County road departments keep asking us for something that cuts steep verges without a man on the slope. They buy by tender, scored on price and on whether their own depot can service it with hand tools: blades, tracks and other wearing parts at least. I'd like us to bid with a remote-controlled tracked lawn mower with a 700 mm cut, about 300 a year. It should cost us no more than 6,500 euros in parts and labour.

The worst banks are 45 degrees. Crews mow across them, and also drive straight up and down. They want 1,800 square metres an hour on straight passes, an hour's hard work before refilling or recharging, and a cutting height set from the handset, from 35 to 100 mm. It has to fit their trailers: at most 1,350 mm wide, 1,250 long, 700 high and 320 kg. A tie-down point on each side must take 2,000 N pulled forward and down, and the rear end 700 N of lifting by hand. Expect rain, dust, wet clippings, stones and litter. Blade tips may not pass the mower standard's 96.5 m/s. A stop button on the machine, or a lost radio signal, must shut off the power to blades and tracks, and the machine must then hold on the bank. The depots' chargers are 24 V, so our supply must be too.

We're a middling grounds-machinery maker: machining, plate and tube work, welding, paint and assembly in house. Around us are the usual foundries, forges, press shops, metal spinners, plastics and rubber moulders, gear cutters, heat treaters, platers, spring makers and electronics assemblers. Have a think and show me a layout.

---

**What a 45 degree bank asks**

I start with the bank, because it sizes almost everything. I design to 275 kg, which weighs 2,700 N. Straight up 45 degrees, 1,910 N of that pulls back down, or 955 N per track. A sprocket of 11 teeth on a 60 mm track pitch has a working radius of 105 mm, so each needs 100 N m before rolling resistance. The holding brakes must resist the same.

The area fixes the speed. With a 700 mm cut, 1,800 square metres an hour needs 2.6 km/h.

**Where the cutter goes**

A deck ahead of the tracks would cut grass before anything rolls on it. But the tracks are 882 mm long, and 700 mm more makes 1,580 against a limit of 1,250. So the deck hangs between the tracks, with the cutter's shaft at the middle of their length. The price is that the tracks run outside the cut and flatten grass that the next pass must pick up.

**Power**

Batteries alone would be simplest. An hour at about 7 kW is 7 kWh. In lead blocks of 240 Wh and 6.2 kg that is 180 kg, too much of 320. In lithium, at an assumed 250 euros a kWh, it takes over a quarter of the cost aim. Hydrostatic drive needs pumps, hoses and servos, and a burst hose puts oil on the verge. I choose a petrol engine that turns the cutter directly and an alternator by belt, with an electric motor for each track. Radio control is then only wiring.

The tip limit sets the engine's speed: at a 350 mm radius, 96.5 m/s is 2,633 rpm. I have the governor set and sealed at 2,600, which gives 95.3 m/s. There the 452 cc engine delivers 28 N m, or 7.6 kW. The 28 V, 70 A alternator takes perhaps 3 kW of it at full output, which leaves some 4.5 kW to cut with.

**Tracks that pull and hold**

Each 1,200 W, 3,000 rpm brushless motor gives 3.8 N m. Through a 40:1 worm reducer at an efficiency of 0.74 that makes 112 N m at 75 rpm, and 150 at the controller's peak. That isn't yet shown to be enough: from rest, 100 of 5.1 x 40 = 204 N m asks for an efficiency of 0.49, which such worms often miss. If this one does, the motors and their 80 A controllers must grow. A 4 N m spring brake on the motor holds 160 N m at the sprocket even without the worm's friction.

The reducer is hollow, so a 25 mm C45 shaft floats in it on a key. A 6205 bearing close behind the sprocket takes the track's pull. If reducer and bearing sat on separate welded plates, welding distortion would bend the shaft at every turn. One turned aluminium housing therefore centres both.

The undercarriage has no suspension, which 3 km/h allows and the cost aim favours. A folded 5 mm channel carries three red double wheels and a front idler. The rear wheel slides 58 mm under an M12 screw, so a track comes off with spanners. Bars between the channel's walls keep its open underside from spreading.

**Lifting the deck with its engine**

With the engine on the frame, its belt to the cutter would have to follow a deck that drops 90 mm. I stand the engine on the deck instead, over a 4 mm channel that houses the alternator's belt. About 87 kg then rides on the lift, an estimate until weighed.

Four bell cranks with 180 mm arms keep the deck level. They need 87 x 9.81 x 0.18 = 154 N m. Two 1,500 N actuators push on arms of at least 176 mm, 264 N m each, so either could hold the deck alone. A 30 x 2.5 tube joins the front cranks so that both sides move together. The 31 degree swing takes the blades from 120 down to 30 mm. The pivots run in bronze bushes with end play, because neither a welded frame nor a welded deck is exact.

**Blades among stones**

A rigid one-piece blade would pass every stone's blow to the crankshaft. I use a welded 8 mm bar with two swinging blades of 4 mm wear steel. Each weighs about 0.30 kg with its centre 269 mm out, so it pulls 0.30 x 0.269 x 272² = 6.0 kN on its M12 bolt. The blades are cranked down 14 mm, which keeps the bolt heads above the cut. Chains close the front, folded skirts the sides, and slotted steel guards with a rubber flap the rear.

**A body without tools**

A mould for the hood might cost 30,000 euros, or 100 a machine in the first year. Flat facets need none. Nose, cheeks, panels, hood and covers are laser-cut DC01 of 1.5 and 2 mm with straight folds, powder coated, and welded in place except for the hinged hood and the screwed-on covers. Frame and deck are mostly S235, and cranks and sprockets S355. Turned pieces come from bar or tube. The wheel dishes are spun over one mandrel, since 3,600 a year hardly call for a press tool.

Engine, motors, reducers, actuators, tracks, bearings and radio are bought. Two 12 V, 20 Ah blocks stand low in a well behind the deck. Above them a gasketed box holds controllers, contactor and control board, clear of the engine's bulkhead. Leads to the front run in clips under the rails' lips, and those to the engine arch freely to follow the deck.

**Building and servicing it**

The frame is welded and coated, then receives wheels, drives and actuators. The deck is built on the bench with engine, belt and cutter. The frame is lowered over it, four stub pins go in from outside, and the actuators are pinned. Tracks, electrics, hood and covers follow. In the depot, each blade hangs on one bolt. For the belt, the cutter and an eight-bolt cover come off from below.

**Check against the brief**

- Cut, 700 mm: met.
- Area: 0.7 x 2,970 m/h = 2,080 square metres an hour on straight passes. Met.
- Cutting height: 30 to 120 mm. Met, but the handset that sets it isn't in the model yet.
- Size: 1,200 x 1,100 x 605 mm. Lowering the deck also moves it 34 mm forward, which makes the length about 1,130. Met.
- Mass: 275 kg by design. To be confirmed on the scales.
- An hour's work: missed if half of it is climbing. The tank holds 5.4 litres, and I expect about 3.3 an hour at full load. But both drives at full rating draw 127 A against the alternator's 70, and the batteries cover that gap for some 20 minutes at best. No climb lasts that long. Half the time climbing at 127 A, and half coming down at the 9 A left without the motors' 118, averages 68 A. That is barely within the 70, and only if the batteries take back on the way down what each climb draws. They can't: sealed 20 Ah blocks take some 6 A, so half an hour's climbing needs 0.5 x (57 - 6) = 25.5 Ah from them. The alternator must grow, at the cutter's expense.
- Across 45 degrees: to be tested. With the centre of mass about 270 mm up and the tracks' middles 525 out, it tips at about 63 degrees. Grip is unproven, since 45 degrees asks for a friction coefficient of 1; if the tracks slip, they need spikes. The engine's oil supply at that lean needs proving too: vertical-shaft engines are seldom allowed it, so its maker must approve 45 degrees, or we need another.
- Straight up and down 45 degrees: missed. The ground contact is 545 mm long, and 272 over 270 gives 45 degrees, so a hard start or stop can tip it. The ground contact must grow at both ends, by a length to be worked out for the hardest stop, though turning then loads the drives more. Until then crews must keep it off such banks, since even when mowing across it has to steer up or down to reach the next pass.
- Tie-downs: the pull is 1,414 N downward and as much forward. If only the 8 mm plate inside the panel held a loop's two legs, 12 mm rod would reach about 360 MPa, which is yield in S355. So the loops are of 16 mm rod: 360 x (12/16)³ = 152 MPa, without counting on the 2 mm panel. The plate stands on the rail's 4 mm lip, which 1,414 x 0.074 = 105 N m would alone bend to about 490 MPa over the plate's 80 mm width. Two 5 mm ribs of S355 under the lip therefore carry it down the rail's web to the side tube. The rear rib has the most to bear: 39 N m, its half of what the downward pull leaves at the web, and another 39 from the forward pull. Where it narrows to 13 mm to pass the headlamp's lead, it and its share of the web have a section modulus of 356 mm³, which gives about 220 MPa. That leaves out the other 105 N m by which the forward pull, 74 mm outside the plate, turns it about the upright. Ribs, lip and side panel share this in a way I can't sum by hand, so a loop on the first frame must take the 2,000 N without lasting bend. To be tested.
- Rear lift: 700 N in the middle of the hoop's 770 mm cross run, taken as a free beam, gives 101 MPa in its 32 x 2 tube, or about 120 beside the vent hole. The legs see 74, or 147 if one corner takes it all, and S235 yields at 235. Met.
- Tip speed: 95.3 m/s, with 33 rpm in hand. Not shown, since the governor's tolerance isn't known; the setting must drop by whatever exceeds that.
- Stop and lost signal: either opens the contactor, closes the brakes and grounds the ignition. To be tested. The blades' halt is missed: there is no brake on them, so I expect them to run on for more than 5 s. This is the weak spot I'd expect a tender's assessor to raise. A spring-applied brake on the engine's flywheel, released only while the stop circuit is live, must halt them within 5 s; pulley and cutter hub leave no room for it on the shaft below. Its torque, and its mount on the bought engine, have to be worked out.
- 24 V supply: two 12 V blocks in series. Met, if the depots' chargers suit the 5 A socket, which we must ask.
- Depot service with hand tools: met for blades, belt, tracks and the lift's bushes. Bushes that are reamed once pressed in would ask for a reamer in every depot. These are bought with their bores 0.04 mm over size, and close by about that much as a bolt draws them in, which leaves the pins some 0.2 mm of play. Sprockets, chains and flap unbolt too. Wheel bearings are pressed into their hubs and shaft bearings onto their shafts, so spares must come fitted in hub or on shaft.
- Weather, dirt and thrown stones: to be tested.
- Cost: not costed, so the 6,500 euros stay open until parts and hours are priced. Flat folded panels, no suspension, catalogue drives and lead batteries serve it.

**Not ready for the bank**

The longer ground contact and the blade brake aren't in the model that follows, and they hold up its release. The alternator, the drives' start, the engine's lean and the cost must be settled before we bid.

design.py (build123d, millimetres) builds the pieces and their assembly, and ends with product, the parts list, where each made piece names the folder of its shop programs. Part 1 of 4:

FILE: design.py
"""Radio-controlled tracked mower, 700 mm cut. x points to its left, the nose is at -y, and the deck stands fully raised."""
from math import acos, atan2, cos, degrees, dist, hypot, pi, radians, sin, tan

from build123d import *


SIDES = (1, -1)  # left, right
SKIN, SKIN_R = 2, 2  # panels, and their inside bend radius
THIN, PLATE, HEAVY = 1.5, 5, 8
SEAM = 0.3  # play of a welded spigot in its cut hole
TAP_DRILL = {3: 2.5, 4: 3.3, 5: 4.2, 6: 5, 8: 6.8, 10: 8.5, 12: 10.2, 16: 14}
CLEAR = {3: 3.4, 4: 4.5, 5: 5.5, 6: 6.6, 8: 9, 10: 11, 12: 13}

# Rubber track 150 x 60 x 36
TRACK_X, TRACK_W, TRACK_LINKS = 525, 150, 36
BELT, TREAD, CORD = 12, 13, 8  # carcass, tread blocks, and the steel cord's depth from the inside
RIB_W, RIB_H, HORN_W, HORN_H = 20, 6, 12, 20

# Wheels
WHEEL_R = 80
AXLE_Z = TREAD + BELT + WHEEL_R
ROAD_Y, ROAD_PITCH, IDLER_Y = -270, 136, 275
IDLER_SLACK, IDLER_TIGHT = 44, 14  # travel of the rear wheel, forward and rearward
FRONT_IDLER = (-397, 184)
WHEELS = [FRONT_IDLER, (ROAD_Y, AXLE_Z), (ROAD_Y + 2 * ROAD_PITCH, AXLE_Z), (IDLER_Y, AXLE_Z)]
TIE_BARS = [(ROAD_Y + k * ROAD_PITCH, AXLE_Z) for k in (1, 3)]
HUB_L, HUB_D, HUB_LAND, HUB_BORE = 96, 56, 60, 40
SEAT_FLOAT = 1  # the outer bearing stops on the spacer, this far short of its seat's floor
DISH_T, DISH_R, DISH_WEB, DISH_OUT, DISH_STEP = 3, 4, 24, 50, (44, 56)
BEARING_6204, BEARING_6205 = (20, 47, 14, 28.6), (25, 52, 15, 33.6)  # bore, outside, width, inner ring
SHANK_D, AXLE_SEAT, SLEEVE_BORE, TAP_DEPTH, DRILL_DEPTH = 25, BEARING_6204[0] - 0.02, 21, 26, 32
WASHER, SHAFT_WASHER, PULLEY_WASHER = (13, 35, 3), (13, 35, 5), (8.4, 23, 4)
SHIM = (13, 30, 1)  # fills the play with which axles and tie bars slide into the beam
PRESS, BUSH_PRESS = 0.02, 0.04  # wheel bearing seats are this much tight, and bushes are sold this much oversize

# Track beam and tensioner
BEAM_IN, BEAM_OUT, BEAM_TOP, BEAM_BOTTOM = 412, 588, 212, 48
BEAM_FRONT, BEAM_REAR, BEAM_NOSE_R = -338, 215, 44
BEAM_MID = (BEAM_IN + BEAM_OUT) / 2
STACK_L = BEAM_OUT - BEAM_IN - 2 * PLATE - SHIM[2]
AXLE_L = STACK_L - 1  # it ends inside its collar, so that the bolts clamp the inner rings
AXLE_SHOULDER = TRACK_X - HUB_L / 2 - BEAM_IN - PLATE
COLLAR_L = STACK_L - AXLE_SHOULDER - HUB_L
GUSSET_YS, GUSSET_W, GUSSET_H, GUSSET_TOE = (-315, -152), 140, 96, 22
FORK_W, FORK_TOP, FORK_SPAN, FORK_KNEE = STACK_L - 2, BEAM_TOP - PLATE - 0.1, (-250, -50), -110
TENSION_Z, TENSION_L, LUG_W, LUG_TOP, TONGUE_Y = 232, 160, 44, 252, 172

# Sprocket and its drive
SPROCKET = (78, 408)
TEETH, TOOTH_AT, ROOT_R, TIP_R, TOOTH_BASE, TOOTH_TIP = 11, 274, 91, 106, 26, 12
WHEEL_PLATE, SPOKES, SPOKE_AT, SPOKE_W, RIM_IN, BOSS_R = 15, 4, 72, 16, 75, 41
SPROCKET_SEAT, SPROCKET_FLANGE, SPROCKET_NOSE, SPROCKET_HUB_L = 56, 64, (36, 9), 52
SPROCKET_NECK = (46, 13)
TOWER_W, TOWER_TOP, TOWER_FOOT, TOWER_HEAD = 112, 466, 82, 56
TOWER_OUT = BEAM_IN + HEAVY
TOWER_FRONT = SPROCKET[0] - TOWER_W / 2
HOUSING_D, HOUSING_BORE, HOUSING_END, SEAT_X = 70, 46, 496, 474
CIRCLIP, CIRCLIP_GAP, CIRCLIP_GROOVE = (45, 55, 2), 14, 2.15  # DIN 472 for a bore of 52: inside, outside, thickness
REDUCER_X, REDUCER_W, REDUCER_HUB, REDUCER_PILOT, REDUCER_PCD = 320, 106, 112, 80, 95  # size 063 worm reducer
WORM_DROP, WORM_FLANGE, REDUCER_RATIO = 63, 95, 40
REDUCER_HOLES = [(REDUCER_PCD / 2 * cos(radians(a)), REDUCER_PCD / 2 * sin(radians(a))) for a in (45, 135, 225, 315)]
FLANGE_D, FLANGE_X = 112, REDUCER_X + REDUCER_W / 2  # of the bearing housing, between reducer and tower
SHAFT_D, SHAFT_SLIP, SHAFT_BODY, SHAFT_IN, STUD_L, STUD_THREAD = 25, 24.98, 30, REDUCER_X - REDUCER_HUB / 2 + 1, 25, 20
SHAFT_END = SEAT_X + BEARING_6205[2] + SPROCKET_HUB_L
SHAFT_L = SHAFT_END - 1 + STUD_L - SHAFT_IN
KEY_W, KEY_H, KEY_SINK, KEYWAY_TO = 8, 7, 4, 15.8  # DIN 6885 A
REDUCER_KEY, SPROCKET_KEY = (100, REDUCER_X + 1), (45, SHAFT_END - SPROCKET_HUB_L / 2)  # length, and x of the middle; the sprocket has two, opposite
MOTOR_D, MOTOR_L, MOTOR_HOLES, BRAKE_L, BRAKE_PCD = 110, 155, 92, 36, 72
BRAKE_STUB, BRAKE_KEY, BRAKE_KEYWAY_TO = (12, 22), 4, 7.8
TRACK_PATH = [(*FRONT_IDLER, WHEEL_R), (*WHEELS[1], WHEEL_R), (*WHEELS[3], WHEEL_R), (*SPROCKET, ROOT_R + RIB_H)]

# Frame
RAIL_T, RAIL_TOP, RAIL_LIP, RAIL_BOTTOM = 4, 340, 378, 165
RAIL_IN = BEAM_IN - RAIL_T
TUBE_W, TUBE_H, TUBE_WALL, TUBE_R, VENT_D = 20, 50, 3, 5, 5
BACK_Y = 255
CROSS_YS, CROSS_Z = (-454, BACK_Y + THIN + TUBE_W / 2), 255  # the cylinder head passes in front of the rear one
FRAME_END = CROSS_YS[1] + TUBE_W / 2
SIDE_TUBE, SIDE_TUBE_Z = 25, 252  # takes the tracks' twist from each rail to the cross tubes
SIDE_TUBE_L = CROSS_YS[1] - CROSS_YS[0] - TUBE_W - SEAM
CLIP_X, CLIP_YS, CLIP_HOLE, CLIP_LOOP, CLIP_RISE = 387.5, (-322, -195, -130, 20, 140, 240), 5, 20, 14  # the leads run under the rails' lips
HOOP_D, HOOP_WALL, HOOP_X, HOOP_Y, HOOP_Z, HOOP_R = 32, 2, 385, 556, 264, 96
LOOP_D, LOOP_SPAN, LOOP_REACH, LOOP_AT = 16, 52, 62, (-412, 401)
LOOP_ROOT, DOUBLER_W = 29, 80  # its legs go on through a plate that stands on the rail
LOOP_RIB = (27, 14, 13)  # reach and depth under the rail's lip, and width down its web; the headlamp's lead passes in the knee

# Body: the corners lie on the inside of the sheet
WAIST_X, WAIST_Z, EAVE_X, EAVE_Z, FOOT_X, OPENING_X = 412, 372, 388, 573, 390, 270
SILL_Y, SILL_Z, SILL_CREASE = -506.5, 244, 263
BROW, BEAK, CHIN = Vector(137, -366, 552), Vector(208, -523, 426), Vector(168, -505, SILL_Z)
CHEEK_STEP, TEMPLE_Y, TEMPLE_Z = 0.09, -463, 450
GRILLE_SLOTS, GRILLE_W, GRILLE_TOP, GRILLE_BOTTOM = 7, 20, (171, 399), (142, 286)
CHEEK_SLOTS, CHEEK_W = 4, 24
CHEEK_SLOT_TOPS, CHEEK_SLOT_FEET = ((180, -382, 538), (312, -349, 550)), ((229, -477, 464), (345, -451, 473))
LAMP_D, LAMP_L, LAMP_X, LAMP_Z, LAMP_BACK = 60, 46, 291, 372, -456
PANEL_END, PANEL_LEG, PANEL_LEG_Z = 18, 182, 420
WINDOW = [(PANEL_END, 430), (-110, 430), (-304, 453, 8), (-278, 549, 8), (PANEL_LEG, 549, 8)]
EAVE_WINDOWS, EAVE_WINDOW = [(330, -95), (330, 65)], (66, 140)  # under the covers
COVER_EDGE = [(-100, 423), (240, 423, 4), (283, 515, 6)]
COVER_TIP_Z, COVER_NOTCH = 467, 59
CELL_W, CELL_H, CELL_SIDE, CELL_PITCH, CELL_ROW, CELL_FIRST = 13.5, 21, 12, 19.5, 23, (-269, 535)
CELL_ROWS = [(0, 23), (0, 24), (0, 24), (0, 25), (8, 25)]  # first cell of each row and the one after its last, from the top
COVER_SIDE_SCREWS, COVER_TOP_SCREWS = [(-396, 480), (222, 470)], [(352, -200), (352, 165)]
CLINCH_HOLE, CLINCH_BODY = {5: 6.4, 6: 8.7}, (11, 4)
SERVICE_WINDOW = (150, 110, 345)  # in the bulkhead, behind the rocker cover: width, height, z

# Hood
HOOD_Z, HOOD_X, HOOD_FRONT, HOOD_REAR = 601, 250, -268, 250
HOOD_FOOT_X, HOOD_FOOT_FRONT, HOOD_FOOT_REAR, HOOD_FOOT_Z, HOOD_NOSE_X = 277, -308, 268, EAVE_Z + SKIN, 135
HOOD_SLOT_W, HOOD_SLOT_TOP, HOOD_SLOTS = 24, -288, [(33, -330), (100, -318), (166, -302)]
LOUVRES, LOUVRE_W, LOUVRE_PITCH, LOUVRE_FIRST, LOUVRE_LEAN = 24, 13, 21, -250, 32
TAIL_VENT = (247, 256)  # the three-cornered opening behind the louvres: y of its tip and of its heel
INTAKE_L, INTAKE_W, INTAKE_PITCH, INTAKE_COUNT, INTAKE_Y = 84, 10, (100, 26), (4, 14), -50
HINGE_X, HINGE_W, HINGE_LEAF, KNUCKLE_R, HINGE_HOLES = 84, 50, 24, 3.5, [(-15, 17), (15, 17)]
HOOD_OPEN, LATCH_Y, LATCH_LEDGE, CAM_GAP = 70, 205, 222, 1
CAM_W, CAM_REACH, CAM_LAND, CAM_RAMP = 28, 37, 1, 20  # both edges are ramps that draw the hood down
BUFFERS, BUFFER_D, BUFFER_H, BUFFER_HOLE = [(s * 70, 236) for s in SIDES], 14, 29, 6  # they press the hood up against its latch
STRUT_X, STRUT_HEAD, STRUT_FOOT, STRUT_EYE, TAB_FOOT = 230, (-217, 578), (60, 545), 20, 70
TAB_X = STRUT_X + (STRUT_EYE + HEAVY) / 2

# Lift
PIVOT_YS, PIVOT_Z, PIVOT_D = (-356, -4), 285, 25
BOSS_D, BOSS_SEAT, BOSS_IN, BOSS_OUT = 42, 38, 372, 420
PIVOT_BUSH, LINK_BUSH = (25.2, 30, 50, 36, 2), (12.2, 16, 14, 22, 2)  # bore, outside, length, flange, its thickness; the bores are as they close once pressed in, with play for a welded frame
LINK_T, CRANK_X, CRANK_R, EYE_R, CRANK_HUB_D, CRANK_SEAT, CRANK_HUB_IN, CRANK_SPIGOT = 10, 363, 27, 16, 40, 36, 330, 6
LINK, LINK_ANGLE, TIE_ARM, TIE_ANGLE, PUSH_ARM, PUSH_ANGLE, LIFT_SWING = 180, -5, 90, 135, 187, 110, 31
LINK_PIN, FLOAT = 16, 1  # the link pins' shoulder; every pivot has this much end play each way, for the welded frame and deck
INNER_X = CRANK_X - LINK_T - LINK_BUSH[4] - FLOAT  # the plane of deck lugs and tie rods
PIN_THREAD = {6: 11.25, 10: 16.4}  # of ISO 7379 shoulder screws
END_PLAY, CROSS_SHAFT, CROSS_SHAFT_L = 0.2, (30, 2.5), 2 * (CRANK_HUB_IN + CRANK_SPIGOT)  # the cross shaft is a tube: diameter, wall
STUB_SEAT, STUB_SHANK, STUB_THREAD, STUB_HEAD, STUB_SOCKET = 357, 24, 18, (34, 4), 10  # x of the stub pin's shoulder; its M16 end; its head and hexagon socket
STUB_L = STUB_SHANK + BOSS_OUT + FLOAT - STUB_SEAT + STUB_HEAD[1]
ACTUATOR_EYE, ACTUATOR_STROKE, ANCHOR, ANCHOR_X = 20, 100, (-70, 465), 383
ACTUATOR_X = CRANK_X - (LINK_T + ACTUATOR_EYE) / 2

# Deck and cutter
DECK_T, DECK_X, DECK_TOP, DECK_FRONT, DECK_REAR, SKIRT_Z, SKIRT_R = 3, 378, 225, -515, 314, 103, 78
LIP_Z, CARRIER_Z, CARRIER_BOLT_Z, FLAP_LIP_Z, FLAP_BOLT_Z = 197, 197, 207, 190, 203
SKIRT_RISE = (125, 195)  # behind the guards the skirts end, and leave room for a spanner on the rear axles' inner bolts
GUARD_Z, GUARD_ENDS = 110, ((DECK_X - DECK_T, 100), (160, DECK_REAR - DECK_T))  # steel closes the rear to 10 under the blades
GUARD_SLOTS, GUARD_SLOT, GUARD_PITCH = 5, (28, 60), 48  # the clippings leave by these
STRANDS, STRAND_PITCH, CHAIN_Y, ROD_D, CARRIER_X = 26, 28.6, -493, 6, DECK_X - DECK_T - 3
CHAIN_WIRE, CHAIN_PITCH, CHAIN_INSIDE = 4, 35, 12
STRAND_XS = [(k - (STRANDS - 1) / 2) * STRAND_PITCH for k in range(STRANDS)]
LIP_BOLT_XS = [6 * k * STRAND_PITCH for k in range(-2, 3)]
FLAP_T, FLAP_BOTTOM, STRIP_W, FLAP_BOLT_XS = 5, 110, 26, (-330, -110, 110, 330)
ENGINE_Y = -60  # neither the chains nor the flap can swing into the blades
BED_T, BED_W, BED_LIP, BED_BOTTOM, ENGINE_PCD = 4, 240, 29, 180, 203  # a channel under the roof carries the engine and houses the belt
BED_UNDER = DECK_TOP - DECK_T - BED_T
BED_SCREWS = [(x, s * (BED_W / 2 + 17)) for x in (-300, -100, 100, 300) for s in SIDES]
ENGINE_HOLES = [(ENGINE_PCD / 2 * cos(radians(a)), ENGINE_PCD / 2 * sin(radians(a))) for a in (45, 135, 225, 315)]
CRANKSHAFT_D, CRANKSHAFT_L, CRANK_KEY, CRANK_KEYWAY_TO = 25.4, 80, 6.35, 15.6  # 1 x 3 5/32 inch shaft with a 1/4 inch key
ALTERNATOR_OFF, ALTERNATOR_SLIDE = (250, -15), 30  # from the crankshaft
ALTERNATOR_EAR, ALTERNATOR_SHAFT, ALTERNATOR_KEY, ALTERNATOR_KEYWAY_TO = 84, 17, 5, 10.8
PULLEY_TOP, PULLEY_W, PULLEY_DS = DECK_TOP - 10, 22, (125, 63)  # ISO 4183 SPZ grooves
GROOVE_W, GROOVE_TOP, GROOVE_DEEP, BELT_DEEP = 8.5, 2, 9, 6
GROOVE_ANGLES = dict(zip(PULLEY_DS, (38, 34)))  # ISO 4183: 38 degrees over a datum diameter of 80, 34 up to it
CUT_R, CUT_Z, BLADE_PIVOT, BLADE_T, BLADE_W, BLADE_HEEL, BEVEL, LAND = 350, 120, 215, 4, 60, 30, 30, 0.5
BLADE_RISE, BLADE_KNEE, BLADE_SLOPE, BLADE_BEND, EDGE_FROM = 14, 40, 35, 12, 68  # the blades are cranked down, so that all bolt heads lie above the cut
BAR_Z, BAR_W, CUTTER_HUB_D, CUTTER_SEAT, BLADE_BUSH = CUT_Z + BLADE_RISE + BLADE_T + 0.5, 90, 56, 40, (12.5, 22, 36, 4)
CUTTER_WASHER = (64, 8)  # it clamps the bar against the hub's shoulder
MUFFLER_PORT, MUFFLER_X, MUFFLER_R, RISER_Y, RISER_D = (70, 256, 110), 165, 50, 205, 25.4  # from the crankshaft
TAIL_Y, TAIL_Z, TAIL_D, TAIL_WALL, TAIL_LAP = 197, 545, 28, 1.2, 18  # the tail pipe blows out above the left motor, far from grass and fuel
TAIL_RUNS, TAIL_R, TAIL_TURN = (101, 30), 56, 70
SHIELD_T, SHIELD_YS, SHIELD_ENDS = 1.5, (110, 165), (90, 276)
WEDGE_WASHER = {6: (6.5, 10.8, 1.8), 8: (8.7, 13.5, 2.5)}

# Fuel tank
TANK_XS, TANK_YS, TANK_Z, TANK_H, TANK_FOOT = (-316, -200), (-290, -92), DECK_TOP + LINK_T, 250, (22, 27)
TANK_FEET = (TANK_XS[0] + 21, TANK_XS[1] - 21)
TANK_SCREWS = [(x, y) for y in (TANK_YS[0] - 15, TANK_YS[1] + 15) for x in TANK_FEET]
FILLER_AT, FILLER_D, FILLER_PITCH, FILLER_H, FILLER_THREAD = (-238, sum(TANK_YS) / 2), 42, 1.5, 16, 11
OUTLET_AT, PICK_UP = (sum(TANK_XS) / 2, TANK_Z + 13), 111  # the tap's tube draws from the middle of the floor, whichever way the machine leans

# Control box
FLOOR_Z, FLOOR_T, BOX_X, BOX_FRONT, BOX_REAR, BOX_TOP = 283, 3, 262, 336, 552, 406  # it stands clear of the bulkhead, out of the engine's heat
RIM_W, GASKET_T, LID_EDGE = 20, 6, 12
LID_SCREWS = [(x, y) for y in (BOX_FRONT - 12, BOX_REAR + 12) for x in (-240, -80, 80, 240)] + [(s * (BOX_X + 12), (BOX_FRONT + BOX_REAR) / 2) for s in SIDES]
BATTERY, BATTERY_GAP, PAD_T, PAD_SQUEEZE = (181, 77, 167), 7, 3, 0.4  # 12 V 20 Ah blocks are sold to 2 mm on each size
CUSHION = (150, 24, 10)  # foam fills that gap above, behind and beside each block
WELL_Y, WELL_Z = 339, 106  # the batteries stand in a well behind the deck, which keeps the centre of mass low
WELL_X, WELL_W = BATTERY[0] + BATTERY_GAP, BATTERY[1] + BATTERY_GAP
STRAP_W, STRAP_H, STRAP_Y, STRAP_SCREW_X = 30, 15, 372, 200
DRIVER, DRIVER_AT, DRIVER_HOLES = (100, 170, 52), (172, 500), (70, 156)
BOARD, BOARD_AT, STANDOFF = (160, 100, 1.6), (0, 500), 10
BOARD_HOLES = [(u, v) for v in (-45, 45) for u in (-75, 0, 75)]
PLUGS = {**{name: (u, -39) for name, u in (("supply", -61), ("stop", -42.5), ("right brake", -29.5), ("left brake", -19), ("contactor", -9), ("right lamp", 12), ("left lamp", 25), ("fan", 38), ("voltmeter", 50))},
         **{name: (u, 41) for name, u in (("right actuator", -56), ("left actuator", -28), ("engine", 16), ("right controller", 37), ("left controller", 50), ("receiver", 63))}}
PLUG_PEGS = [(PLUGS["supply"][0] + s * 6.2, PLUGS["supply"][1] - 3) for s in SIDES]  # of a Mega-Fit header
CONTACTOR_AT, FUSE_AT, TAP_FUSE_AT, POST_AT, RECEIVER_AT = (-235, 382), (235, 392), (-222, 437), (-70, 437), (100, 437)
FAN_AT, FAN_HOLES, FILTER_T = (505, 350), 71.5, 10
PANEL_HOLE, STOP_AT, METER_AT, ANTENNA_AT = 22.3, (0, 440), (-100, 440), (-190, 400)  # in the lid
ISOLATOR_AT, SOCKET_AT = (175, 372), (110, 372)  # in the rear wall
GROMMET_D, GROMMET_Z, RAIL_GROMMET_Y, MOTOR_GROMMET_Y, ENGINE_GROMMET_X = 40, 378, 385, 435, -222
RAIL_WAYS = {"plus": (-4.5, 4.5, 8), "minus": (4.5, 4.5, 8), "actuator": (-3.5, -4, 6), "lamp": (3.5, -4, 4)}  # rearward, up, diameter
MOTOR_WAYS = {"U": (7, -8, 6.5), "V": (7, 0, 6.5), "W": (7, 8, 6.5), "Hall": (-7, 5, 4), "brake": (-7, -5, 4)}  # rearward, up, diameter
ENGINE_WAYS = {"plus": (-4.5, -3, 8), "minus": (4.5, -3, 8), "engine": (0, 4.5, 5)}  # leftward, up, diameter


# ---- Sketches and folds that several pieces share

def outline(*corners):
    """A face through corners (u, v), or (u, v, radius) where one is rounded."""
    face = Face(Wire.make_polygon([c[:2] for c in corners]))
    for u, v, radius in (c for c in corners if len(c) == 3):
        face = face.fillet_2d(radius, [min(face.vertices(), key=lambda p: hypot(p.X - u, p.Y - v))])
    return face if face.normal_at().Z > 0 else -face


def polar(radius, angle, centre=(0, 0)):
    return centre[0] + radius * cos(radians(angle)), centre[1] + radius * sin(radians(angle))


def wraps(circles):
    """For a band laid anticlockwise round circles (u, v, radius): the angles at which it meets and leaves each."""
    runs = [degrees(atan2(b[1] - a[1], b[0] - a[0]) - acos((a[2] - b[2]) / dist(a[:2], b[:2]))) for a, b in zip(circles, circles[1:] + circles[:1])]
    return [(runs[k - 1], runs[k - 1] + (runs[k] - runs[k - 1]) % 360) for k in range(len(circles))]


def band(circles, grow=0):
    """The face inside that band."""
    arcs = [[polar(c[2] + grow, angle, c) for angle in (a, (a + b) / 2, b)] for c, (a, b) in zip(circles, wraps(circles))]
    edges = [edge for k, arc in enumerate(arcs) for edge in (Edge.make_line(arcs[k - 1][2], arc[0]), Edge.make_three_point_arc(*arc))]
    return Face(Wire(edges))


def slot(a, b, width):
    return band([(*a, width / 2), (*b, width / 2)])


def facet_plane(corners):
    """The plane of a facet whose corners run anticlockwise as seen from outside."""
    points = [Vector(*tuple(c)[:3]) for c in corners]
    normal = sum((a.cross(b) for a, b in zip(points, points[1:] + points[:1])), Vector())
    return Plane(origin=points[0], x_dir=points[1] - points[0], z_dir=normal)


def on(plane, x=None, y=None, z=None):
    """The point of a plane that has the two given coordinates."""
    start, way = Vector(x or 0, y or 0, z or 0), Vector(x is None, y is None, z is None)
    return start + way * ((plane.origin - start).dot(plane.z_dir) / way.dot(plane.z_dir))


def flat(plane, point):
    """A point as a sketch on that plane sees it."""
    local = plane.to_local_coords(Vector(point))
    return local.X, local.Y


def flip(point):
    return Vector(-point.X, point.Y, point.Z)


def other_side(corners):
    """The same facet across the middle plane."""
    return [(-c[0], *c[1:]) for c in map(tuple, reversed(corners))]


def folded(thickness, radius, first, *flanges):
    """Sheet on the outside of flat facets, bent where a flange's first edge lies along an edge of the first facet or of an earlier flange. A corner's fourth number rounds it."""
    facets = [first, *flanges]
    points = [[Vector(*tuple(c)[:3]) for c in facet] for facet in facets]
    planes, trimmed, joints = [facet_plane(f) for f in facets], [list(p) for p in points], []

    def set_back(f, k, by):
        p, n = points[f], len(points[f])
        inward = planes[f].z_dir.cross((p[(k + 1) % n] - p[k]).normalized())
        for end, beyond in ((k, k - 1), ((k + 1) % n, (k + 2) % n)):
            edge = p[beyond] - p[end]
            trimmed[f][end] += edge * (by / edge.dot(inward))

    for f in range(1, len(facets)):
        a, way = points[f][0], (points[f][0] - points[f][1]).normalized()
        g, k = max(((g, k) for g in range(f) for k, p in enumerate(points[g]) if all((q - a).cross(way).length < 1e-4 for q in (p, points[g][(k + 1) % len(points[g])]))),
                   key=lambda e: (points[e[0]][(e[1] + 1) % len(points[e[0]])] - points[e[0]][e[1]]).dot(way))
        angle, outward = planes[g].z_dir.get_angle(planes[f].z_dir), planes[g].z_dir.cross(planes[f].z_dir).dot(way) > 0
        reach = radius if outward else -radius - thickness
        set_back(g, k, abs(reach) * tan(radians(angle / 2)))
        set_back(f, 0, abs(reach) * tan(radians(angle / 2)))
        joints.append((f, g, k, way, angle, reach))
    solids = [Solid.extrude(plane * outline(*[(*flat(plane, p), *tuple(c)[3:]) for p, c in zip(corners, facet)]), plane.z_dir * thickness)
              for plane, corners, facet in zip(planes, trimmed, facets)]
    for f, g, k, way, angle, reach in joints:
        start, up = trimmed[g][k], planes[g].z_dir
        a = start + way * max(0, (trimmed[f][1] - start).dot(way))
        b = start + way * min((p - start).dot(way) for p in (trimmed[f][0], trimmed[g][(k + 1) % len(trimmed[g])]))
        section = Face(Wire.make_polygon([a, b, b + up * thickness, a + up * thickness]))
        solids.append(Solid.revolve(section, angle, Axis(a - up * reach, way if reach > 0 else -way)))
    return solids[0].fuse(*solids[1:], tol=1e-5).clean()


def stepped(*steps, bore=(), edge=0.5):
    """The half section of a turned piece on Plane.XZ: steps and bores are (diameter, length) from z = 0 up; every outer corner is chamfered."""
    def stair(rows):
        ends = [sum(length for _, length in rows[:k]) for k in range(len(rows) + 1)]
        return [(d / 2, z) for k, (d, _) in enumerate(rows) for z in ends[k:k + 2]]
    ring = stair(steps) + stair(bore or [(0, sum(length for _, length in steps))])[::-1]
    corners = []
    for a, b, c in zip(ring[-1:] + ring, ring, ring[1:] + ring[:1]):
        outer = (b[0] - a[0]) * (c[1] - b[1]) - (b[1] - a[1]) * (c[0] - b[0]) > 0
        if outer and b[0] and min(dist(a, b), dist(b, c)) > 2 * edge:
            corners += [tuple(p + (q - p) * edge / dist(b, to) for p, q in zip(b, to)) for to in (a, c)]
        else:
            corners.append(b)
    return Plane.XZ * outline(*corners)


def tapped_end(size, z, way):
    """The half section of a blind tapped hole that enters at z; way is 1 if it runs up."""
    drill = TAP_DRILL[size] / 2
    rows = [(0, 0), (size / 2, 0), (size / 2, TAP_DEPTH), (drill, TAP_DEPTH), (drill, DRILL_DEPTH), (0, DRILL_DEPTH + drill / tan(radians(59)))]
    return Plane.XZ * outline(*[(r, z + way * depth) for r, depth in rows])


def grid(across, along, centre=(0, 0)):
    return [(centre[0] + i * across / 2, centre[1] + j * along / 2) for j in (-1, 1) for i in (-1, 1)]


UP, DOWN = (Align.CENTER, Align.CENTER, Align.MIN), (Align.CENTER, Align.CENTER, Align.MAX)

# ---- Places that follow from the sizes

SIDE_PLANE = facet_plane([(WAIST_X, 0, WAIST_Z), (WAIST_X, 1, WAIST_Z), (EAVE_X, 0, EAVE_Z)])
JOWL, TEMPLE = BEAK + (BROW - BEAK) * CHEEK_STEP, on(SIDE_PLANE, y=TEMPLE_Y, z=TEMPLE_Z)
BONNET_PLANE, GRILLE_PLANE = facet_plane([flip(BEAK), BEAK, BROW]), facet_plane([flip(CHIN), CHIN, BEAK])
UPPER_PLANE, LOWER_PLANE = facet_plane([JOWL, TEMPLE, BROW]), facet_plane([TEMPLE, JOWL, CHIN])
EAVE_OUT, EAVE_IN = on(UPPER_PLANE, x=EAVE_X, z=EAVE_Z), on(UPPER_PLANE, x=OPENING_X, z=EAVE_Z)
SILL_TIP, SILL_PEAK = on(LOWER_PLANE.offset(SKIN), y=SILL_Y, z=SILL_CREASE), on(LOWER_PLANE.offset(SKIN), x=BEAM_IN, z=RAIL_TOP)
SILL_PLANE = facet_plane([SILL_TIP, (BEAM_IN, SILL_Y, SILL_CREASE), SILL_PEAK])
HOOD_SEAM = Vector(0, BROW.Y, BROW.Z) + BONNET_PLANE.y_dir * 5
HOOD_PLANE = facet_plane([HOOD_SEAM, HOOD_SEAM + (1, 0, 0), (0, HOOD_FRONT, HOOD_Z)])
HINGE_AXIS = HOOD_SEAM + (BONNET_PLANE.z_dir + HOOD_PLANE.z_dir) * ((SKIN + KNUCKLE_R) / (1 + BONNET_PLANE.z_dir.dot(HOOD_PLANE.z_dir)))
NOSE_LEAVES = [Plane(HINGE_AXIS + (s * HINGE_X, 0, 0), x_dir=(-1, 0, 0), z_dir=BONNET_PLANE.z_dir) for s in SIDES]
HOOD_LEAVES = [Plane(HINGE_AXIS + (s * HINGE_X, 0, 0), x_dir=(1, 0, 0), z_dir=HOOD_PLANE.z_dir) for s in SIDES]
PIVOTS = [(y, PIVOT_Z) for y in PIVOT_YS]
DECK_PINS, TIE_PINS = [polar(LINK, LINK_ANGLE, p) for p in PIVOTS], [polar(TIE_ARM, TIE_ANGLE, p) for p in PIVOTS]
PUSH_PIN = polar(PUSH_ARM, PUSH_ANGLE, PIVOTS[0])
ACTUATOR_L, STRUT_L = dist(ANCHOR, PUSH_PIN), dist(STRUT_FOOT, STRUT_HEAD)
STRUT_OPEN = polar(dist(STRUT_HEAD, (HINGE_AXIS.Y, HINGE_AXIS.Z)), degrees(atan2(STRUT_HEAD[1] - HINGE_AXIS.Z, STRUT_HEAD[0] - HINGE_AXIS.Y)) + HOOD_OPEN, (HINGE_AXIS.Y, HINGE_AXIS.Z))
STRUT_STROKE = dist(STRUT_FOOT, STRUT_OPEN) - STRUT_L
RIM_TOP = BOX_TOP + SKIN
LID_Z = RIM_TOP + CLINCH_BODY[1] + THIN  # the lid stops on the nuts, with its gasket squeezed by a third
WELL_MID, BATTERY_X, BATTERY_Y = WELL_Y + WELL_W / 2, BATTERY[0] / 2 + 0.1, WELL_Y + BATTERY[1] / 2 + 0.1
BATTERY_Z = WELL_Z + PAD_T - PAD_SQUEEZE
BATTERY_TOP = BATTERY_Z + BATTERY[2]
DECK_DROP = LINK * (sin(radians(LINK_ANGLE)) - sin(radians(LINK_ANGLE - LIFT_SWING)))
LOOP_X = on(SIDE_PLANE, y=LOOP_AT[0], z=LOOP_AT[1]).X


# ---- Frame

def make_left_rail():
    top = RAIL_TOP - RAIL_T
    lip_front = SILL_PEAK.Y + 4
    web = [(SILL_Y, SILL_Z), (-478, 241), (-448, BEAM_TOP), (-372, BEAM_TOP, 10), (-345, RAIL_BOTTOM, 10), (200, RAIL_BOTTOM, 10), (FRAME_END, 222, 10),
           (FRAME_END, 286, 6), (BACK_Y, 306, 10), (BACK_Y, top), (on(SILL_PLANE, x=0, z=top).Y, top), (SILL_Y, SILL_CREASE - 0.8)]
    with BuildPart() as rail:
        add(folded(RAIL_T, RAIL_T, [(RAIL_IN, *c) for c in web],
                   [(RAIL_IN, lip_front, top), (RAIL_IN, BACK_Y, top), (RAIL_LIP, BACK_Y, top), (RAIL_LIP, lip_front, top)]))
        with BuildSketch(Plane.YZ.offset(RAIL_IN)):
            with Locations(*PIVOTS):
                Circle((BOSS_SEAT + SEAM) / 2)
        extrude(amount=RAIL_T, mode=Mode.SUBTRACT)
        with Locations(*[(CLIP_X, y, top) for y in CLIP_YS]):
            Cylinder(CLIP_HOLE / 2, RAIL_T, align=UP, mode=Mode.SUBTRACT)
    return rail.part


def mirrored(left):
    with BuildPart() as right:
        add(left)
        mirror(about=Plane.YZ, mode=Mode.REPLACE)
    return right.part


def make_right_rail():
    return mirrored(make_left_rail())


def box_tube(width, height, length):
    with BuildPart() as tube:
        with BuildSketch(Plane.YZ):
            RectangleRounded(width, height, TUBE_R)
            RectangleRounded(width - 2 * TUBE_WALL, height - 2 * TUBE_WALL, TUBE_R - TUBE_WALL, mode=Mode.SUBTRACT)
        extrude(amount=length / 2, both=True)
        Cylinder(VENT_D / 2, height, align=DOWN, mode=Mode.SUBTRACT)  # vent and drain
    return tube.part


def make_cross_tube():
    return box_tube(TUBE_W, TUBE_H, 2 * RAIL_IN)


def make_side_tube():
    return box_tube(SIDE_TUBE, SIDE_TUBE, SIDE_TUBE_L)


def make_rear_hoop():
    depth = HOOP_Y - FRAME_END
    with BuildPart() as hoop:
        with BuildLine():
            FilletPolyline((HOOP_X, 0), (HOOP_X, depth), (-HOOP_X, depth), (-HOOP_X, 0), radius=HOOP_R)
        with BuildSketch(Plane.XZ):
            with Locations((HOOP_X, 0)):
                Circle(HOOP_D / 2)
                Circle(HOOP_D / 2 - HOOP_WALL, mode=Mode.SUBTRACT)
        sweep()
        with Locations((0, depth, 0)):
            Cylinder(VENT_D / 2, HOOP_D, align=DOWN, mode=Mode.SUBTRACT)  # vent and drain
    return hoop.part


def make_left_beam():
    """A channel, open below; its origin lies on the floor under its middle."""
    half, shoulder, nose = (BEAM_OUT - BEAM_IN) / 2, BEAM_TOP - 2 * PLATE, FRONT_IDLER
    with BuildSketch() as cheek:
        add(outline((BEAM_FRONT, shoulder), (BEAM_FRONT, shoulder - 6, 2.5), (BEAM_FRONT - 9, shoulder - 6, 3), polar(BEAM_NOSE_R, 55, nose), nose, polar(BEAM_NOSE_R, 228, nose),
                    (-295, BEAM_BOTTOM, 12), (278, BEAM_BOTTOM, 30), (326, 108, 50), (300, 158, 50), (BEAM_REAR + 8, shoulder - 5), (BEAM_REAR, shoulder - 5), (BEAM_REAR, shoulder)))
        with Locations(nose):
            Circle(BEAM_NOSE_R)
        with Locations(*WHEELS[:3], *TIE_BARS):
            Circle(CLEAR[12] / 2, mode=Mode.SUBTRACT)
        add(slot((IDLER_Y - IDLER_SLACK + 0.5, AXLE_Z), (IDLER_Y + IDLER_TIGHT - 0.5, AXLE_Z), CLEAR[12]), mode=Mode.SUBTRACT)
    with BuildPart() as beam:
        with BuildSketch(Plane.XZ.offset(-BEAM_FRONT)):
            add(outline((-half, shoulder - 1), (half, shoulder - 1), (half, BEAM_TOP, 2 * PLATE), (-half, BEAM_TOP, 2 * PLATE)))
            add(outline((PLATE - half, shoulder - 2), (half - PLATE, shoulder - 2), (half - PLATE, BEAM_TOP - PLATE, PLATE), (PLATE - half, BEAM_TOP - PLATE, PLATE)), mode=Mode.SUBTRACT)
        extrude(amount=BEAM_FRONT - BEAM_REAR)
        with BuildSketch(Plane.YZ.offset(-half), Plane.YZ.offset(half - PLATE)):
            add(cheek.sketch)
        extrude(amount=PLATE)
        with BuildSketch(Plane.XY.offset(BEAM_TOP)):
            with Locations((TRACK_X - BEAM_MID, BEAM_FRONT)):
                RectangleRounded(WHEEL_PLATE + 15, 32, 4)  # clears the front idler
            with Locations((TRACK_X - BEAM_MID, BEAM_REAR)):
                RectangleRounded(LUG_W + 2, 2 * (BEAM_REAR - TONGUE_Y + IDLER_SLACK + HEAVY), 3)  # guides the fork's tongue
        extrude(amount=-PLATE, mode=Mode.SUBTRACT)
    return beam.part


def make_right_beam():
    return mirrored(make_left_beam())


def make_beam_gusset():
    with BuildPart() as gusset:
        with BuildSketch():
            add(outline((0, 0), (GUSSET_W, 0), (GUSSET_W, GUSSET_TOE, 8), (0, GUSSET_H)))
        extrude(amount=PLATE / 2, both=True)
    return gusset.part


def make_tower_plate():
    low, high = BEAM_TOP - SPROCKET[1], TOWER_TOP - SPROCKET[1]
    with BuildPart() as plate:
        with BuildSketch():
            add(outline((-TOWER_W / 2, low), (TOWER_W / 2, low), (TOWER_W / 2, high, 14), (-TOWER_W / 2, high, 14)))
            Circle((HOUSING_D + 2 * SEAM) / 2, mode=Mode.SUBTRACT)
            with Locations(*REDUCER_HOLES):
                Circle(CLEAR[8] / 2, mode=Mode.SUBTRACT)
        extrude(amount=HEAVY / 2, both=True)
    return plate.part


def make_tower_gusset():
    high = TOWER_TOP - BEAM_TOP - 16
    with BuildPart() as gusset:
        with BuildSketch():
            add(outline((0, 0), (TOWER_FOOT, 0), (TOWER_FOOT, 70, 30), (TOWER_HEAD + 12, high - 30, 20), (TOWER_HEAD - 20, high, 10), (0, high)))
        extrude(amount=PLATE / 2, both=True)
    return gusset.part


def tension_plate(foot):
    with BuildPart() as plate:
        with BuildSketch():
            add(outline((-LUG_W / 2, foot - TENSION_Z), (LUG_W / 2, foot - TENSION_Z), (LUG_W / 2, LUG_TOP - TENSION_Z, 8), (-LUG_W / 2, LUG_TOP - TENSION_Z, 8)))
            Circle((12 + SEAM) / 2, mode=Mode.SUBTRACT)
        extrude(amount=HEAVY / 2, both=True)
    return plate.part


def make_tension_lug():
    return tension_plate(BEAM_TOP)


def make_fork_tongue():
    return tension_plate(FORK_TOP)


def make_idler_fork():
    """Its long nose bears under the beam's top, so that the screw can't cock it."""
    x, top, (front, rear) = FORK_W / 2 - PLATE, FORK_TOP - PLATE - AXLE_Z, FORK_SPAN
    leg = [(x, rear, top), (x, front, top), (x, front, top - 26, 10), (x, FORK_KNEE, top - 36, 20), (x, -12, -25, 20), (x, 26, -25, 20), (x, 26, 18, 20), (x, rear, top - 36, 10)]
    far = other_side(leg)
    with BuildPart() as fork:
        add(folded(PLATE, PLATE, [(-x, front, top), (x, front, top), (x, rear, top), (-x, rear, top)], leg, far[-2:] + far[:-2]))
        with BuildSketch(Plane.YZ):
            Circle((SHANK_D + SEAM) / 2)
        extrude(amount=FORK_W, both=True, mode=Mode.SUBTRACT)
    return fork.part


def make_pivot_boss():
    with BuildPart() as boss:
        revolve(stepped((BOSS_SEAT, BEAM_IN - BOSS_IN), (BOSS_D, BOSS_OUT - BEAM_IN), bore=[(PIVOT_BUSH[1], BOSS_OUT - BOSS_IN)]), Axis.Z)
    return boss.part


def make_anchor_plate():
    foot = RAIL_TOP - ANCHOR[1]
    with BuildPart() as plate:
        with BuildSketch():
            add(outline((-45, foot), (45, foot), (18, 20, 12), (-18, 20, 12)))
            Circle((18 + SEAM) / 2, mode=Mode.SUBTRACT)
        extrude(amount=HEAVY / 2, both=True)
    return plate.part


def make_anchor_boss():
    length = ANCHOR_X - HEAVY / 2 - ACTUATOR_X - ACTUATOR_EYE / 2
    with BuildPart() as boss:
        revolve(stepped((24, length), (18, HEAVY)), Axis.Z)
        Cylinder(10 / 2, length + HEAVY, align=UP, mode=Mode.SUBTRACT)  # M10
    return boss.part


def make_lamp_post():
    foot = CROSS_Z + TUBE_H / 2 - LAMP_Z
    with BuildPart() as post:
        with BuildSketch():
            add(outline((-22, foot), (22, foot), (22, 22, 12), (-22, 22, 12)))
            Circle(CLEAR[8] / 2, mode=Mode.SUBTRACT)
        extrude(amount=PLATE / 2, both=True)
    return post.part


def make_tie_down_loop():
    with BuildPart() as loop:
        with BuildLine():
            straight = LOOP_REACH - LOOP_D / 2 - LOOP_SPAN / 2
            Line((-LOOP_ROOT, -LOOP_SPAN / 2), (straight, -LOOP_SPAN / 2))
            ThreePointArc((straight, -LOOP_SPAN / 2), (straight + LOOP_SPAN / 2, 0), (straight, LOOP_SPAN / 2))
            Line((straight, LOOP_SPAN / 2), (-LOOP_ROOT, LOOP_SPAN / 2))
        with BuildSketch(Plane.YZ.offset(-LOOP_ROOT)):
            with Locations((-LOOP_SPAN / 2, 0)):
                Circle(LOOP_D / 2)
        sweep()
    return loop.part


def make_loop_doubler():
    foot = RAIL_TOP - LOOP_AT[1]
    with BuildPart() as doubler:
        with BuildSketch(Plane.YZ.offset(1 - LOOP_ROOT)):
            add(outline((-DOUBLER_W / 2, foot), (DOUBLER_W / 2, foot), (DOUBLER_W / 2, 16, 10), (-DOUBLER_W / 2, 16, 10)))
            with GridLocations(LOOP_SPAN, 0, 2, 1):
                Circle((LOOP_D + SEAM) / 2, mode=Mode.SUBTRACT)
        extrude(amount=HEAVY)
    return doubler.part


def make_loop_rib():
    """It carries the loop's plate from under the rail's lip down to the side tube."""
    (reach, depth, width), foot = LOOP_RIB, SIDE_TUBE_Z + SIDE_TUBE / 2 - RAIL_TOP + RAIL_T
    with BuildPart() as rib:
        with BuildSketch():
            add(outline((0, -6), (-6, 0), (-reach, 0), (-reach, -depth, 6), (-width, -depth, 4), (-width, foot), (0, foot)))
        extrude(amount=PLATE / 2, both=True)
    return rib.part


# ---- Body

def make_nose():
    def grille(k, x, z):
        return flat(GRILLE_PLANE, on(GRILLE_PLANE, x=x * (2 * k / (GRILLE_SLOTS - 1) - 1), z=z))
    with BuildPart() as nose:
        add(folded(SKIN, SKIN_R, [flip(CHIN), CHIN, BEAK, flip(BEAK)], [flip(BEAK), BEAK, BROW, flip(BROW)]))
        with BuildSketch(GRILLE_PLANE):
            for k in range(GRILLE_SLOTS):
                add(slot(grille(k, *GRILLE_TOP), grille(k, *GRILLE_BOTTOM), GRILLE_W))
        with BuildSketch(BONNET_PLANE):
            with Locations(*[flat(BONNET_PLANE, leaf.from_local_coords(hole)) for leaf in NOSE_LEAVES for hole in HINGE_HOLES]):
                Circle(CLINCH_HOLE[5] / 2)
        extrude(amount=SKIN, mode=Mode.SUBTRACT)
    return nose.part


def make_nose_return():
    """The narrow facet by which the grille stands proud of a cheek."""
    with BuildPart() as sliver:
        with BuildSketch():
            add(outline(*[flat(RETURN_PLANE, p) for p in RETURN_CORNERS]))
        extrude(amount=SKIN / 2, both=True)
    return sliver.part


RETURN_SPAN = (0.012, 0.7)  # it ends where the step has run out to a weld's width
RETURN_PLANE, RETURN_WAY = facet_plane([BEAK, CHIN, JOWL]), (BEAK - JOWL).normalized()
RETURN_LIFT = RETURN_WAY * (SKIN * (1 - RETURN_PLANE.z_dir.dot(LOWER_PLANE.z_dir)) / RETURN_WAY.dot(LOWER_PLANE.z_dir))  # it stands on the cheek's outside
RETURN_CORNERS = [BEAK + (CHIN - BEAK) * k for k in RETURN_SPAN] + [JOWL + (CHIN - JOWL) * k + RETURN_LIFT for k in RETURN_SPAN[::-1]]


def make_left_cheek():
    def between(ends, k):
        return flat(UPPER_PLANE, Vector(ends[0]) + (Vector(ends[1]) - Vector(ends[0])) * (k / (CHEEK_SLOTS - 1)))
    rim = [(CHIN.X + 16, SILL_Z), (CHIN.X + 16, SILL_CREASE - 5), (RAIL_IN - 2, RAIL_TOP - 9), (RAIL_IN - 2, RAIL_TOP + 1), (FOOT_X, RAIL_TOP + 1), (WAIST_X, WAIST_Z)]
    with BuildPart() as cheek:
        add(folded(SKIN, SKIN_R, [JOWL, TEMPLE, EAVE_OUT, EAVE_IN, BROW], [TEMPLE, JOWL, CHIN, *[on(LOWER_PLANE, x=x, z=z) for x, z in rim]]))
        with BuildSketch(UPPER_PLANE):
            for k in range(CHEEK_SLOTS):
                add(slot(between(CHEEK_SLOT_TOPS, k), between(CHEEK_SLOT_FEET, k), CHEEK_W))
        with BuildSketch(LOWER_PLANE):
            with Locations(flat(LOWER_PLANE, on(LOWER_PLANE.offset(SKIN / 2), x=LAMP_X, z=LAMP_Z))):
                Circle(LAMP_D / 2 + 1.75)
        extrude(amount=SKIN, mode=Mode.SUBTRACT)
    return cheek.part


def make_right_cheek():
    return mirrored(make_left_cheek())


def make_left_sill():
    corner = Vector(BEAM_IN, SILL_Y, SILL_CREASE)
    with BuildPart() as sill:
        add(folded(SKIN, SKIN_R, [SILL_TIP, corner, SILL_PEAK], [corner, SILL_TIP, (SILL_TIP.X, SILL_Y, SILL_Z), (BEAM_IN, SILL_Y, SILL_Z)]))
    return sill.part


def make_right_sill():
    return mirrored(make_left_sill())


def on_side(y, z, radius=None, out=0):
    """A corner on the leaning side wall, or on a sheet that lies further out."""
    return (*on(SIDE_PLANE.offset(out), y=y, z=z), *([radius] if radius else []))

def side_panel(*tongue):
    waist, foot = on(LOWER_PLANE, x=WAIST_X, z=WAIST_Z), on(LOWER_PLANE, x=FOOT_X, z=RAIL_TOP + 1.2)
    wall = [waist, on_side(PANEL_END, WAIST_Z), *[on_side(*c) for c in WINDOW], on_side(PANEL_LEG, PANEL_LEG_Z, 6), on_side(BACK_Y, PANEL_LEG_Z), on_side(BACK_Y, EAVE_Z), EAVE_OUT, TEMPLE]
    with BuildPart() as panel:
        add(folded(SKIN, SKIN_R, wall, [EAVE_OUT, on_side(BACK_Y, EAVE_Z), (OPENING_X, BACK_Y, EAVE_Z), *tongue, EAVE_IN],
                   [on_side(PANEL_END, WAIST_Z), waist, foot, (FOOT_X, PANEL_END, foot.Z)]))
        with BuildSketch(SIDE_PLANE):
            with Locations(*[flat(SIDE_PLANE, on_side(*at)) for at in COVER_SIDE_SCREWS]):
                Circle(CLINCH_HOLE[6] / 2)
            with Locations(*[flat(SIDE_PLANE, on_side(LOOP_AT[0] + s * LOOP_SPAN / 2, LOOP_AT[1], out=SKIN / 2)) for s in SIDES]):
                Circle((LOOP_D + 2 * SEAM) / 2)
        with BuildSketch(Plane.XY.offset(EAVE_Z)):
            with Locations(*COVER_TOP_SCREWS):
                Circle(CLINCH_HOLE[6] / 2)
            with Locations(*EAVE_WINDOWS):
                RectangleRounded(*EAVE_WINDOW, 15)
        extrude(amount=SKIN, mode=Mode.SUBTRACT)
    return panel.part


def make_left_side_panel():
    """A tongue on its eave carries the gas strut's tab."""
    y, tip, half = STRUT_FOOT[0], TAB_X - HEAVY / 2, TAB_FOOT / 2 + 4
    return side_panel((OPENING_X, y + half + 12, EAVE_Z, 8), (tip, y + half, EAVE_Z, 4), (tip, y - half, EAVE_Z, 4), (OPENING_X, y - half - 12, EAVE_Z, 8))


def make_right_side_panel():
    return mirrored(side_panel())


def make_left_cover():
    plane, top = SIDE_PLANE.offset(SKIN), EAVE_Z + SKIN
    tip = TEMPLE + (EAVE_OUT - TEMPLE) * ((COVER_TIP_Z - TEMPLE_Z) / (EAVE_Z - TEMPLE_Z))
    front, rear = on_side(EAVE_OUT.Y + 3, top, out=SKIN), on_side(BACK_Y + SKIN, top, out=SKIN)
    cells = [(CELL_FIRST[0] + (k - row / 2) * CELL_PITCH, CELL_FIRST[1] - row * CELL_ROW) for row, ends in enumerate(CELL_ROWS) for k in range(*ends)]
    with BuildPart() as cover:
        add(folded(THIN, SKIN_R + SKIN, [on_side(tip.Y, tip.Z, 2, SKIN), *[on_side(*c, out=SKIN) for c in COVER_EDGE], rear, front],
                   [front, rear, (HOOD_FOOT_X + 3, rear[1], top, 2), (HOOD_FOOT_X + 3, EAVE_IN.Y + 4, top, 2)]))
        with BuildSketch(plane):
            with Locations(*[flat(plane, on_side(*at)) for at in cells if dist(at, SPROCKET) > COVER_NOTCH + CELL_H]):
                Polygon((0, -CELL_H / 2), (CELL_W / 2, -CELL_SIDE / 2), (CELL_W / 2, CELL_SIDE / 2), (0, CELL_H / 2), (-CELL_W / 2, CELL_SIDE / 2), (-CELL_W / 2, -CELL_SIDE / 2))
            with Locations(flat(plane, on_side(*SPROCKET, out=SKIN))):
                Circle(COVER_NOTCH)
            with Locations(*[flat(plane, on_side(*at)) for at in COVER_SIDE_SCREWS]):
                Circle(7.5 / 2)
        with BuildSketch(Plane.XY.offset(top)):
            with Locations(*COVER_TOP_SCREWS):
                Circle(7.5 / 2)
        extrude(amount=THIN, mode=Mode.SUBTRACT)
    return cover.part


def make_right_cover():
    return mirrored(make_left_cover())


def make_bulkhead():
    ledge, waist = OPENING_X - 5, 257
    half = [(waist, CROSS_Z + 7), (waist, PANEL_LEG_Z, 8), (on_side(0, PANEL_LEG_Z)[0], PANEL_LEG_Z), (EAVE_X, EAVE_Z), (ledge + 4, EAVE_Z), (ledge + 4, EAVE_Z - 8), (ledge, EAVE_Z - 8), (ledge, EAVE_Z)]
    wall = [(x, BACK_Y, *rest) for x, *rest in half]
    with BuildPart() as bulkhead:
        add(folded(THIN, SKIN_R, (wall + other_side(wall))[::-1],
                   [(ledge, BACK_Y, EAVE_Z), (-ledge, BACK_Y, EAVE_Z), (-ledge, LATCH_LEDGE, EAVE_Z, 5), (ledge, LATCH_LEDGE, EAVE_Z, 5)]))
        with BuildSketch(Plane.XZ.offset(-BACK_Y)):
            with Locations(*[(x, 500) for x in range(-336, 337, 28) if abs(x - MUFFLER_X) > 40]):
                SlotOverall(100, 10, rotation=90)  # lets the engine's hot air out over the box
            add(slot((MUFFLER_X, TAIL_Z - 6), (MUFFLER_X, TAIL_Z - DECK_DROP + 6), TAIL_D + 20))  # the tail pipe rises and falls with the deck
            with Locations((0, SERVICE_WINDOW[2])):
                RectangleRounded(*SERVICE_WINDOW[:2], 15)
            with Locations((ENGINE_GROMMET_X, GROMMET_Z)):
                Circle(GROMMET_D / 2)
        extrude(amount=-THIN, mode=Mode.SUBTRACT)
        with Locations(*[(*at, EAVE_Z) for at in BUFFERS]):
            Cylinder(BUFFER_HOLE / 2, THIN, align=UP, mode=Mode.SUBTRACT)
    return bulkhead.part


def make_hood_top():
    front, rear = Vector(HOOD_X, HOOD_FRONT, HOOD_Z), Vector(HOOD_X, HOOD_REAR, HOOD_Z)
    flank = [rear, front, (HOOD_FOOT_X, HOOD_FOOT_FRONT, HOOD_FOOT_Z), (HOOD_FOOT_X, HOOD_FOOT_REAR, HOOD_FOOT_Z)]
    far, plane = other_side(flank), facet_plane(flank)
    tail = [(4 - HOOD_X, HOOD_REAR, HOOD_Z), (HOOD_X - 4, HOOD_REAR, HOOD_Z), (HOOD_FOOT_X - 2, HOOD_FOOT_REAR, HOOD_FOOT_Z), (2 - HOOD_FOOT_X, HOOD_FOOT_REAR, HOOD_FOOT_Z)]
    high, low, starts = HOOD_Z - 5, HOOD_FOOT_Z + 3, [LOUVRE_FIRST + k * LOUVRE_PITCH for k in range(LOUVRES + 1)]
    openings = [[(y, high), (y + LOUVRE_W, high), (y + LOUVRE_W - LOUVRE_LEAN, low), (y - LOUVRE_LEAN, low)] for y in starts[:-1]]
    openings.append([(TAIL_VENT[0], high + (TAIL_VENT[0] - starts[-1]) * (high - low) / LOUVRE_LEAN), (TAIL_VENT[1], low), (starts[-1] - LOUVRE_LEAN, low)])
    with BuildPart() as hood:
        add(folded(THIN, SKIN_R, [flip(front), front, rear, flip(rear)], flank, far[-2:] + far[:-2], tail))
        with BuildSketch(plane):
            for corners in openings:
                add(outline(*[(*flat(plane, on(plane, y=y, z=z)), 1) for y, z in corners]))
        louvres = extrude(amount=THIN, mode=Mode.SUBTRACT)
        mirror(louvres, about=Plane.YZ, mode=Mode.SUBTRACT)
        with BuildSketch(Plane.XY.offset(HOOD_Z)):
            with Locations((0, INTAKE_Y)), GridLocations(*INTAKE_PITCH, *INTAKE_COUNT):
                SlotOverall(INTAKE_L, INTAKE_W)
            with Locations((0, LATCH_Y)):
                Circle((16 + SEAM) / 2)
        extrude(amount=THIN, mode=Mode.SUBTRACT)
    return hood.part


def make_hood_front():
    foot, top = HOOD_SEAM + HOOD_PLANE.y_dir * 3 + (HOOD_NOSE_X, 0, 0), Vector(HOOD_X, HOOD_FRONT, HOOD_Z)
    corner = Vector(HOOD_FOOT_X, HOOD_FOOT_FRONT, HOOD_FOOT_Z + 1)
    with BuildPart() as front:
        add(folded(SKIN, SKIN_R, [flip(foot), foot, top, flip(top)], [top, foot, corner], [flip(foot), flip(top), flip(corner)]))
        with BuildSketch(HOOD_PLANE):
            for x, low in [(s * x, low) for s in SIDES for x, low in HOOD_SLOTS]:
                add(slot(*[flat(HOOD_PLANE, on(HOOD_PLANE, x=x, y=y)) for y in (HOOD_SLOT_TOP, low)], HOOD_SLOT_W))
            with Locations(*[flat(HOOD_PLANE, leaf.from_local_coords(hole)) for leaf in HOOD_LEAVES for hole in HINGE_HOLES]):
                Circle(CLINCH_HOLE[5] / 2)
        extrude(amount=SKIN, mode=Mode.SUBTRACT)
    return front.part


def strut_tab(height):
    with BuildPart() as tab:
        with BuildSketch():
            add(outline((-TAB_FOOT / 2, height), (-TAB_FOOT / 2, height - 6), (-9, -11, 8), (9, -11, 8), (TAB_FOOT / 2, height - 6), (TAB_FOOT / 2, height)))
            Circle(6 / 2, mode=Mode.SUBTRACT)  # M6
        extrude(amount=HEAVY / 2, both=True)
    return tab.part


def make_hood_tab():
    return strut_tab(HOOD_Z - STRUT_HEAD[1])


def make_frame_tab():
    return strut_tab(EAVE_Z - STRUT_FOOT[1])


def make_latch_cam(ramped=True):
    """It stands on z = 0."""
    with BuildPart() as cam:
        with BuildSketch():
            add(slot((0, 0), (0, CAM_REACH - CAM_W / 2), CAM_W))
            Rectangle(8.2, 8.2, mode=Mode.SUBTRACT)
        extrude(amount=RAIL_T)
        if ramped:
            with BuildSketch(Plane.XZ):
                for s in SIDES:
                    add(outline((s * CAM_W / 2, CAM_LAND), (s * CAM_W / 2, RAIL_T), (s * (CAM_W / 2 - (RAIL_T - CAM_LAND) / tan(radians(CAM_RAMP))), RAIL_T)))
            extrude(amount=CAM_REACH, both=True, mode=Mode.SUBTRACT)
    return cam.part


# ---- Wheels and sprocket drive

def hub(web):
    """Its shoulder sets a web of that thickness on the track's middle."""
    fit, seat = BEARING_6204[1] - PRESS, BEARING_6204[2]
    with BuildPart() as tube:
        revolve(stepped((HUB_LAND, (HUB_L - web) / 2), (HUB_D, (HUB_L + web) / 2), bore=[(fit, seat), (HUB_BORE, HUB_L - 2 * seat - SEAT_FLOAT), (fit, seat + SEAT_FLOAT)]), Axis.Z)
    return tube.part


def make_wheel_hub():
    return hub(2 * DISH_T)


def make_idler_hub():
    return hub(WHEEL_PLATE)


def dish_line(inside):
    """The hollow or the outer skin of a wheel dish, from the hub outward, as (radius, height, corner radius)."""
    t, slope = DISH_T * inside, atan2(DISH_WEB, DISH_STEP[1] - DISH_STEP[0])
    shift, tight, wide = t * tan(slope / 2), DISH_R, DISH_R + DISH_T
    return [((HUB_D + SEAM) / 2, t), (DISH_STEP[0] - shift, t, tight if inside else wide), (DISH_STEP[1] - shift, DISH_WEB + t, wide if inside else tight),
            (WHEEL_R - t, DISH_WEB + t, tight if inside else wide), (WHEEL_R - t, DISH_OUT)]


def make_wheel_dish():
    """Two lie back to back and are welded together round their flats, where the rims' bending moments cancel."""
    with BuildPart() as dish:
        with BuildSketch(Plane.XZ):
            add(outline(*dish_line(False), *dish_line(True)[::-1]))
        revolve(axis=Axis.Z)
    return dish.part


def make_idler_disc():
    with BuildPart() as disc:
        with BuildSketch():
            Circle(WHEEL_R - RIB_H)
            Circle((HUB_D + SEAM) / 2, mode=Mode.SUBTRACT)
        extrude(amount=WHEEL_PLATE / 2, both=True)
    return disc.part


def make_axle():
    with BuildPart() as axle:
        revolve(stepped((SHANK_D, AXLE_SHOULDER), (AXLE_SEAT, AXLE_L - AXLE_SHOULDER)), Axis.Z)
        for z, way in ((0, 1), (AXLE_L, -1)):
            revolve(tapped_end(12, z, way), Axis.Z, mode=Mode.SUBTRACT)
    return axle.part


def make_tie_bar():
    with BuildPart() as bar:
        revolve(stepped((20, STACK_L)), Axis.Z)
        for z, way in ((0, 1), (STACK_L, -1)):
            revolve(tapped_end(12, z, way), Axis.Z, mode=Mode.SUBTRACT)
    return bar.part


def sleeve(length):
    with BuildPart() as tube:
        revolve(stepped((SHANK_D, length), bore=[(SLEEVE_BORE, length)], edge=0.3), Axis.Z)
    return tube.part


def make_bearing_spacer():
    return sleeve(HUB_L - 2 * BEARING_6204[2])


def make_axle_collar():
    return sleeve(COLLAR_L)


def make_sprocket():
    with BuildSketch() as windows:
        Circle(RIM_IN)
        Circle(BOSS_R, mode=Mode.SUBTRACT)
        with PolarLocations(RIM_IN / 2, SPOKES, SPOKE_AT):
            Rectangle(RIM_IN + 10, SPOKE_W, mode=Mode.SUBTRACT)
        fillet(windows.vertices(), 6)
    with BuildPart() as sprocket:
        with BuildSketch():
            Circle(ROOT_R)
            with PolarLocations(0, TEETH, TOOTH_AT):
                add(outline((ROOT_R - 2, -TOOTH_BASE / 2), (TIP_R, -TOOTH_TIP / 2, 3), (TIP_R, TOOTH_TIP / 2, 3), (ROOT_R - 2, TOOTH_BASE / 2)))
            add(windows.sketch, mode=Mode.SUBTRACT)
            Circle((SPROCKET_SEAT + SEAM) / 2, mode=Mode.SUBTRACT)
        extrude(amount=WHEEL_PLATE / 2, both=True)
    return sprocket.part


def keyway(width, to):
    """It lies toward +x."""
    return outline((0, -width / 2), (to, -width / 2), (to, width / 2), (0, width / 2))


def make_sprocket_hub():
    flange = TRACK_X - WHEEL_PLATE / 2 - SEAT_X - BEARING_6205[2]
    with BuildPart() as boss:
        revolve(stepped(SPROCKET_NOSE, SPROCKET_NECK, (SPROCKET_FLANGE, flange - SPROCKET_NOSE[1] - SPROCKET_NECK[1]), (SPROCKET_SEAT, SPROCKET_HUB_L - flange), bore=[(SHAFT_D, SPROCKET_HUB_L)]), Axis.Z)
        with BuildSketch():
            Rectangle(2 * KEYWAY_TO, KEY_W)
        extrude(amount=SPROCKET_HUB_L, mode=Mode.SUBTRACT)
    return boss.part
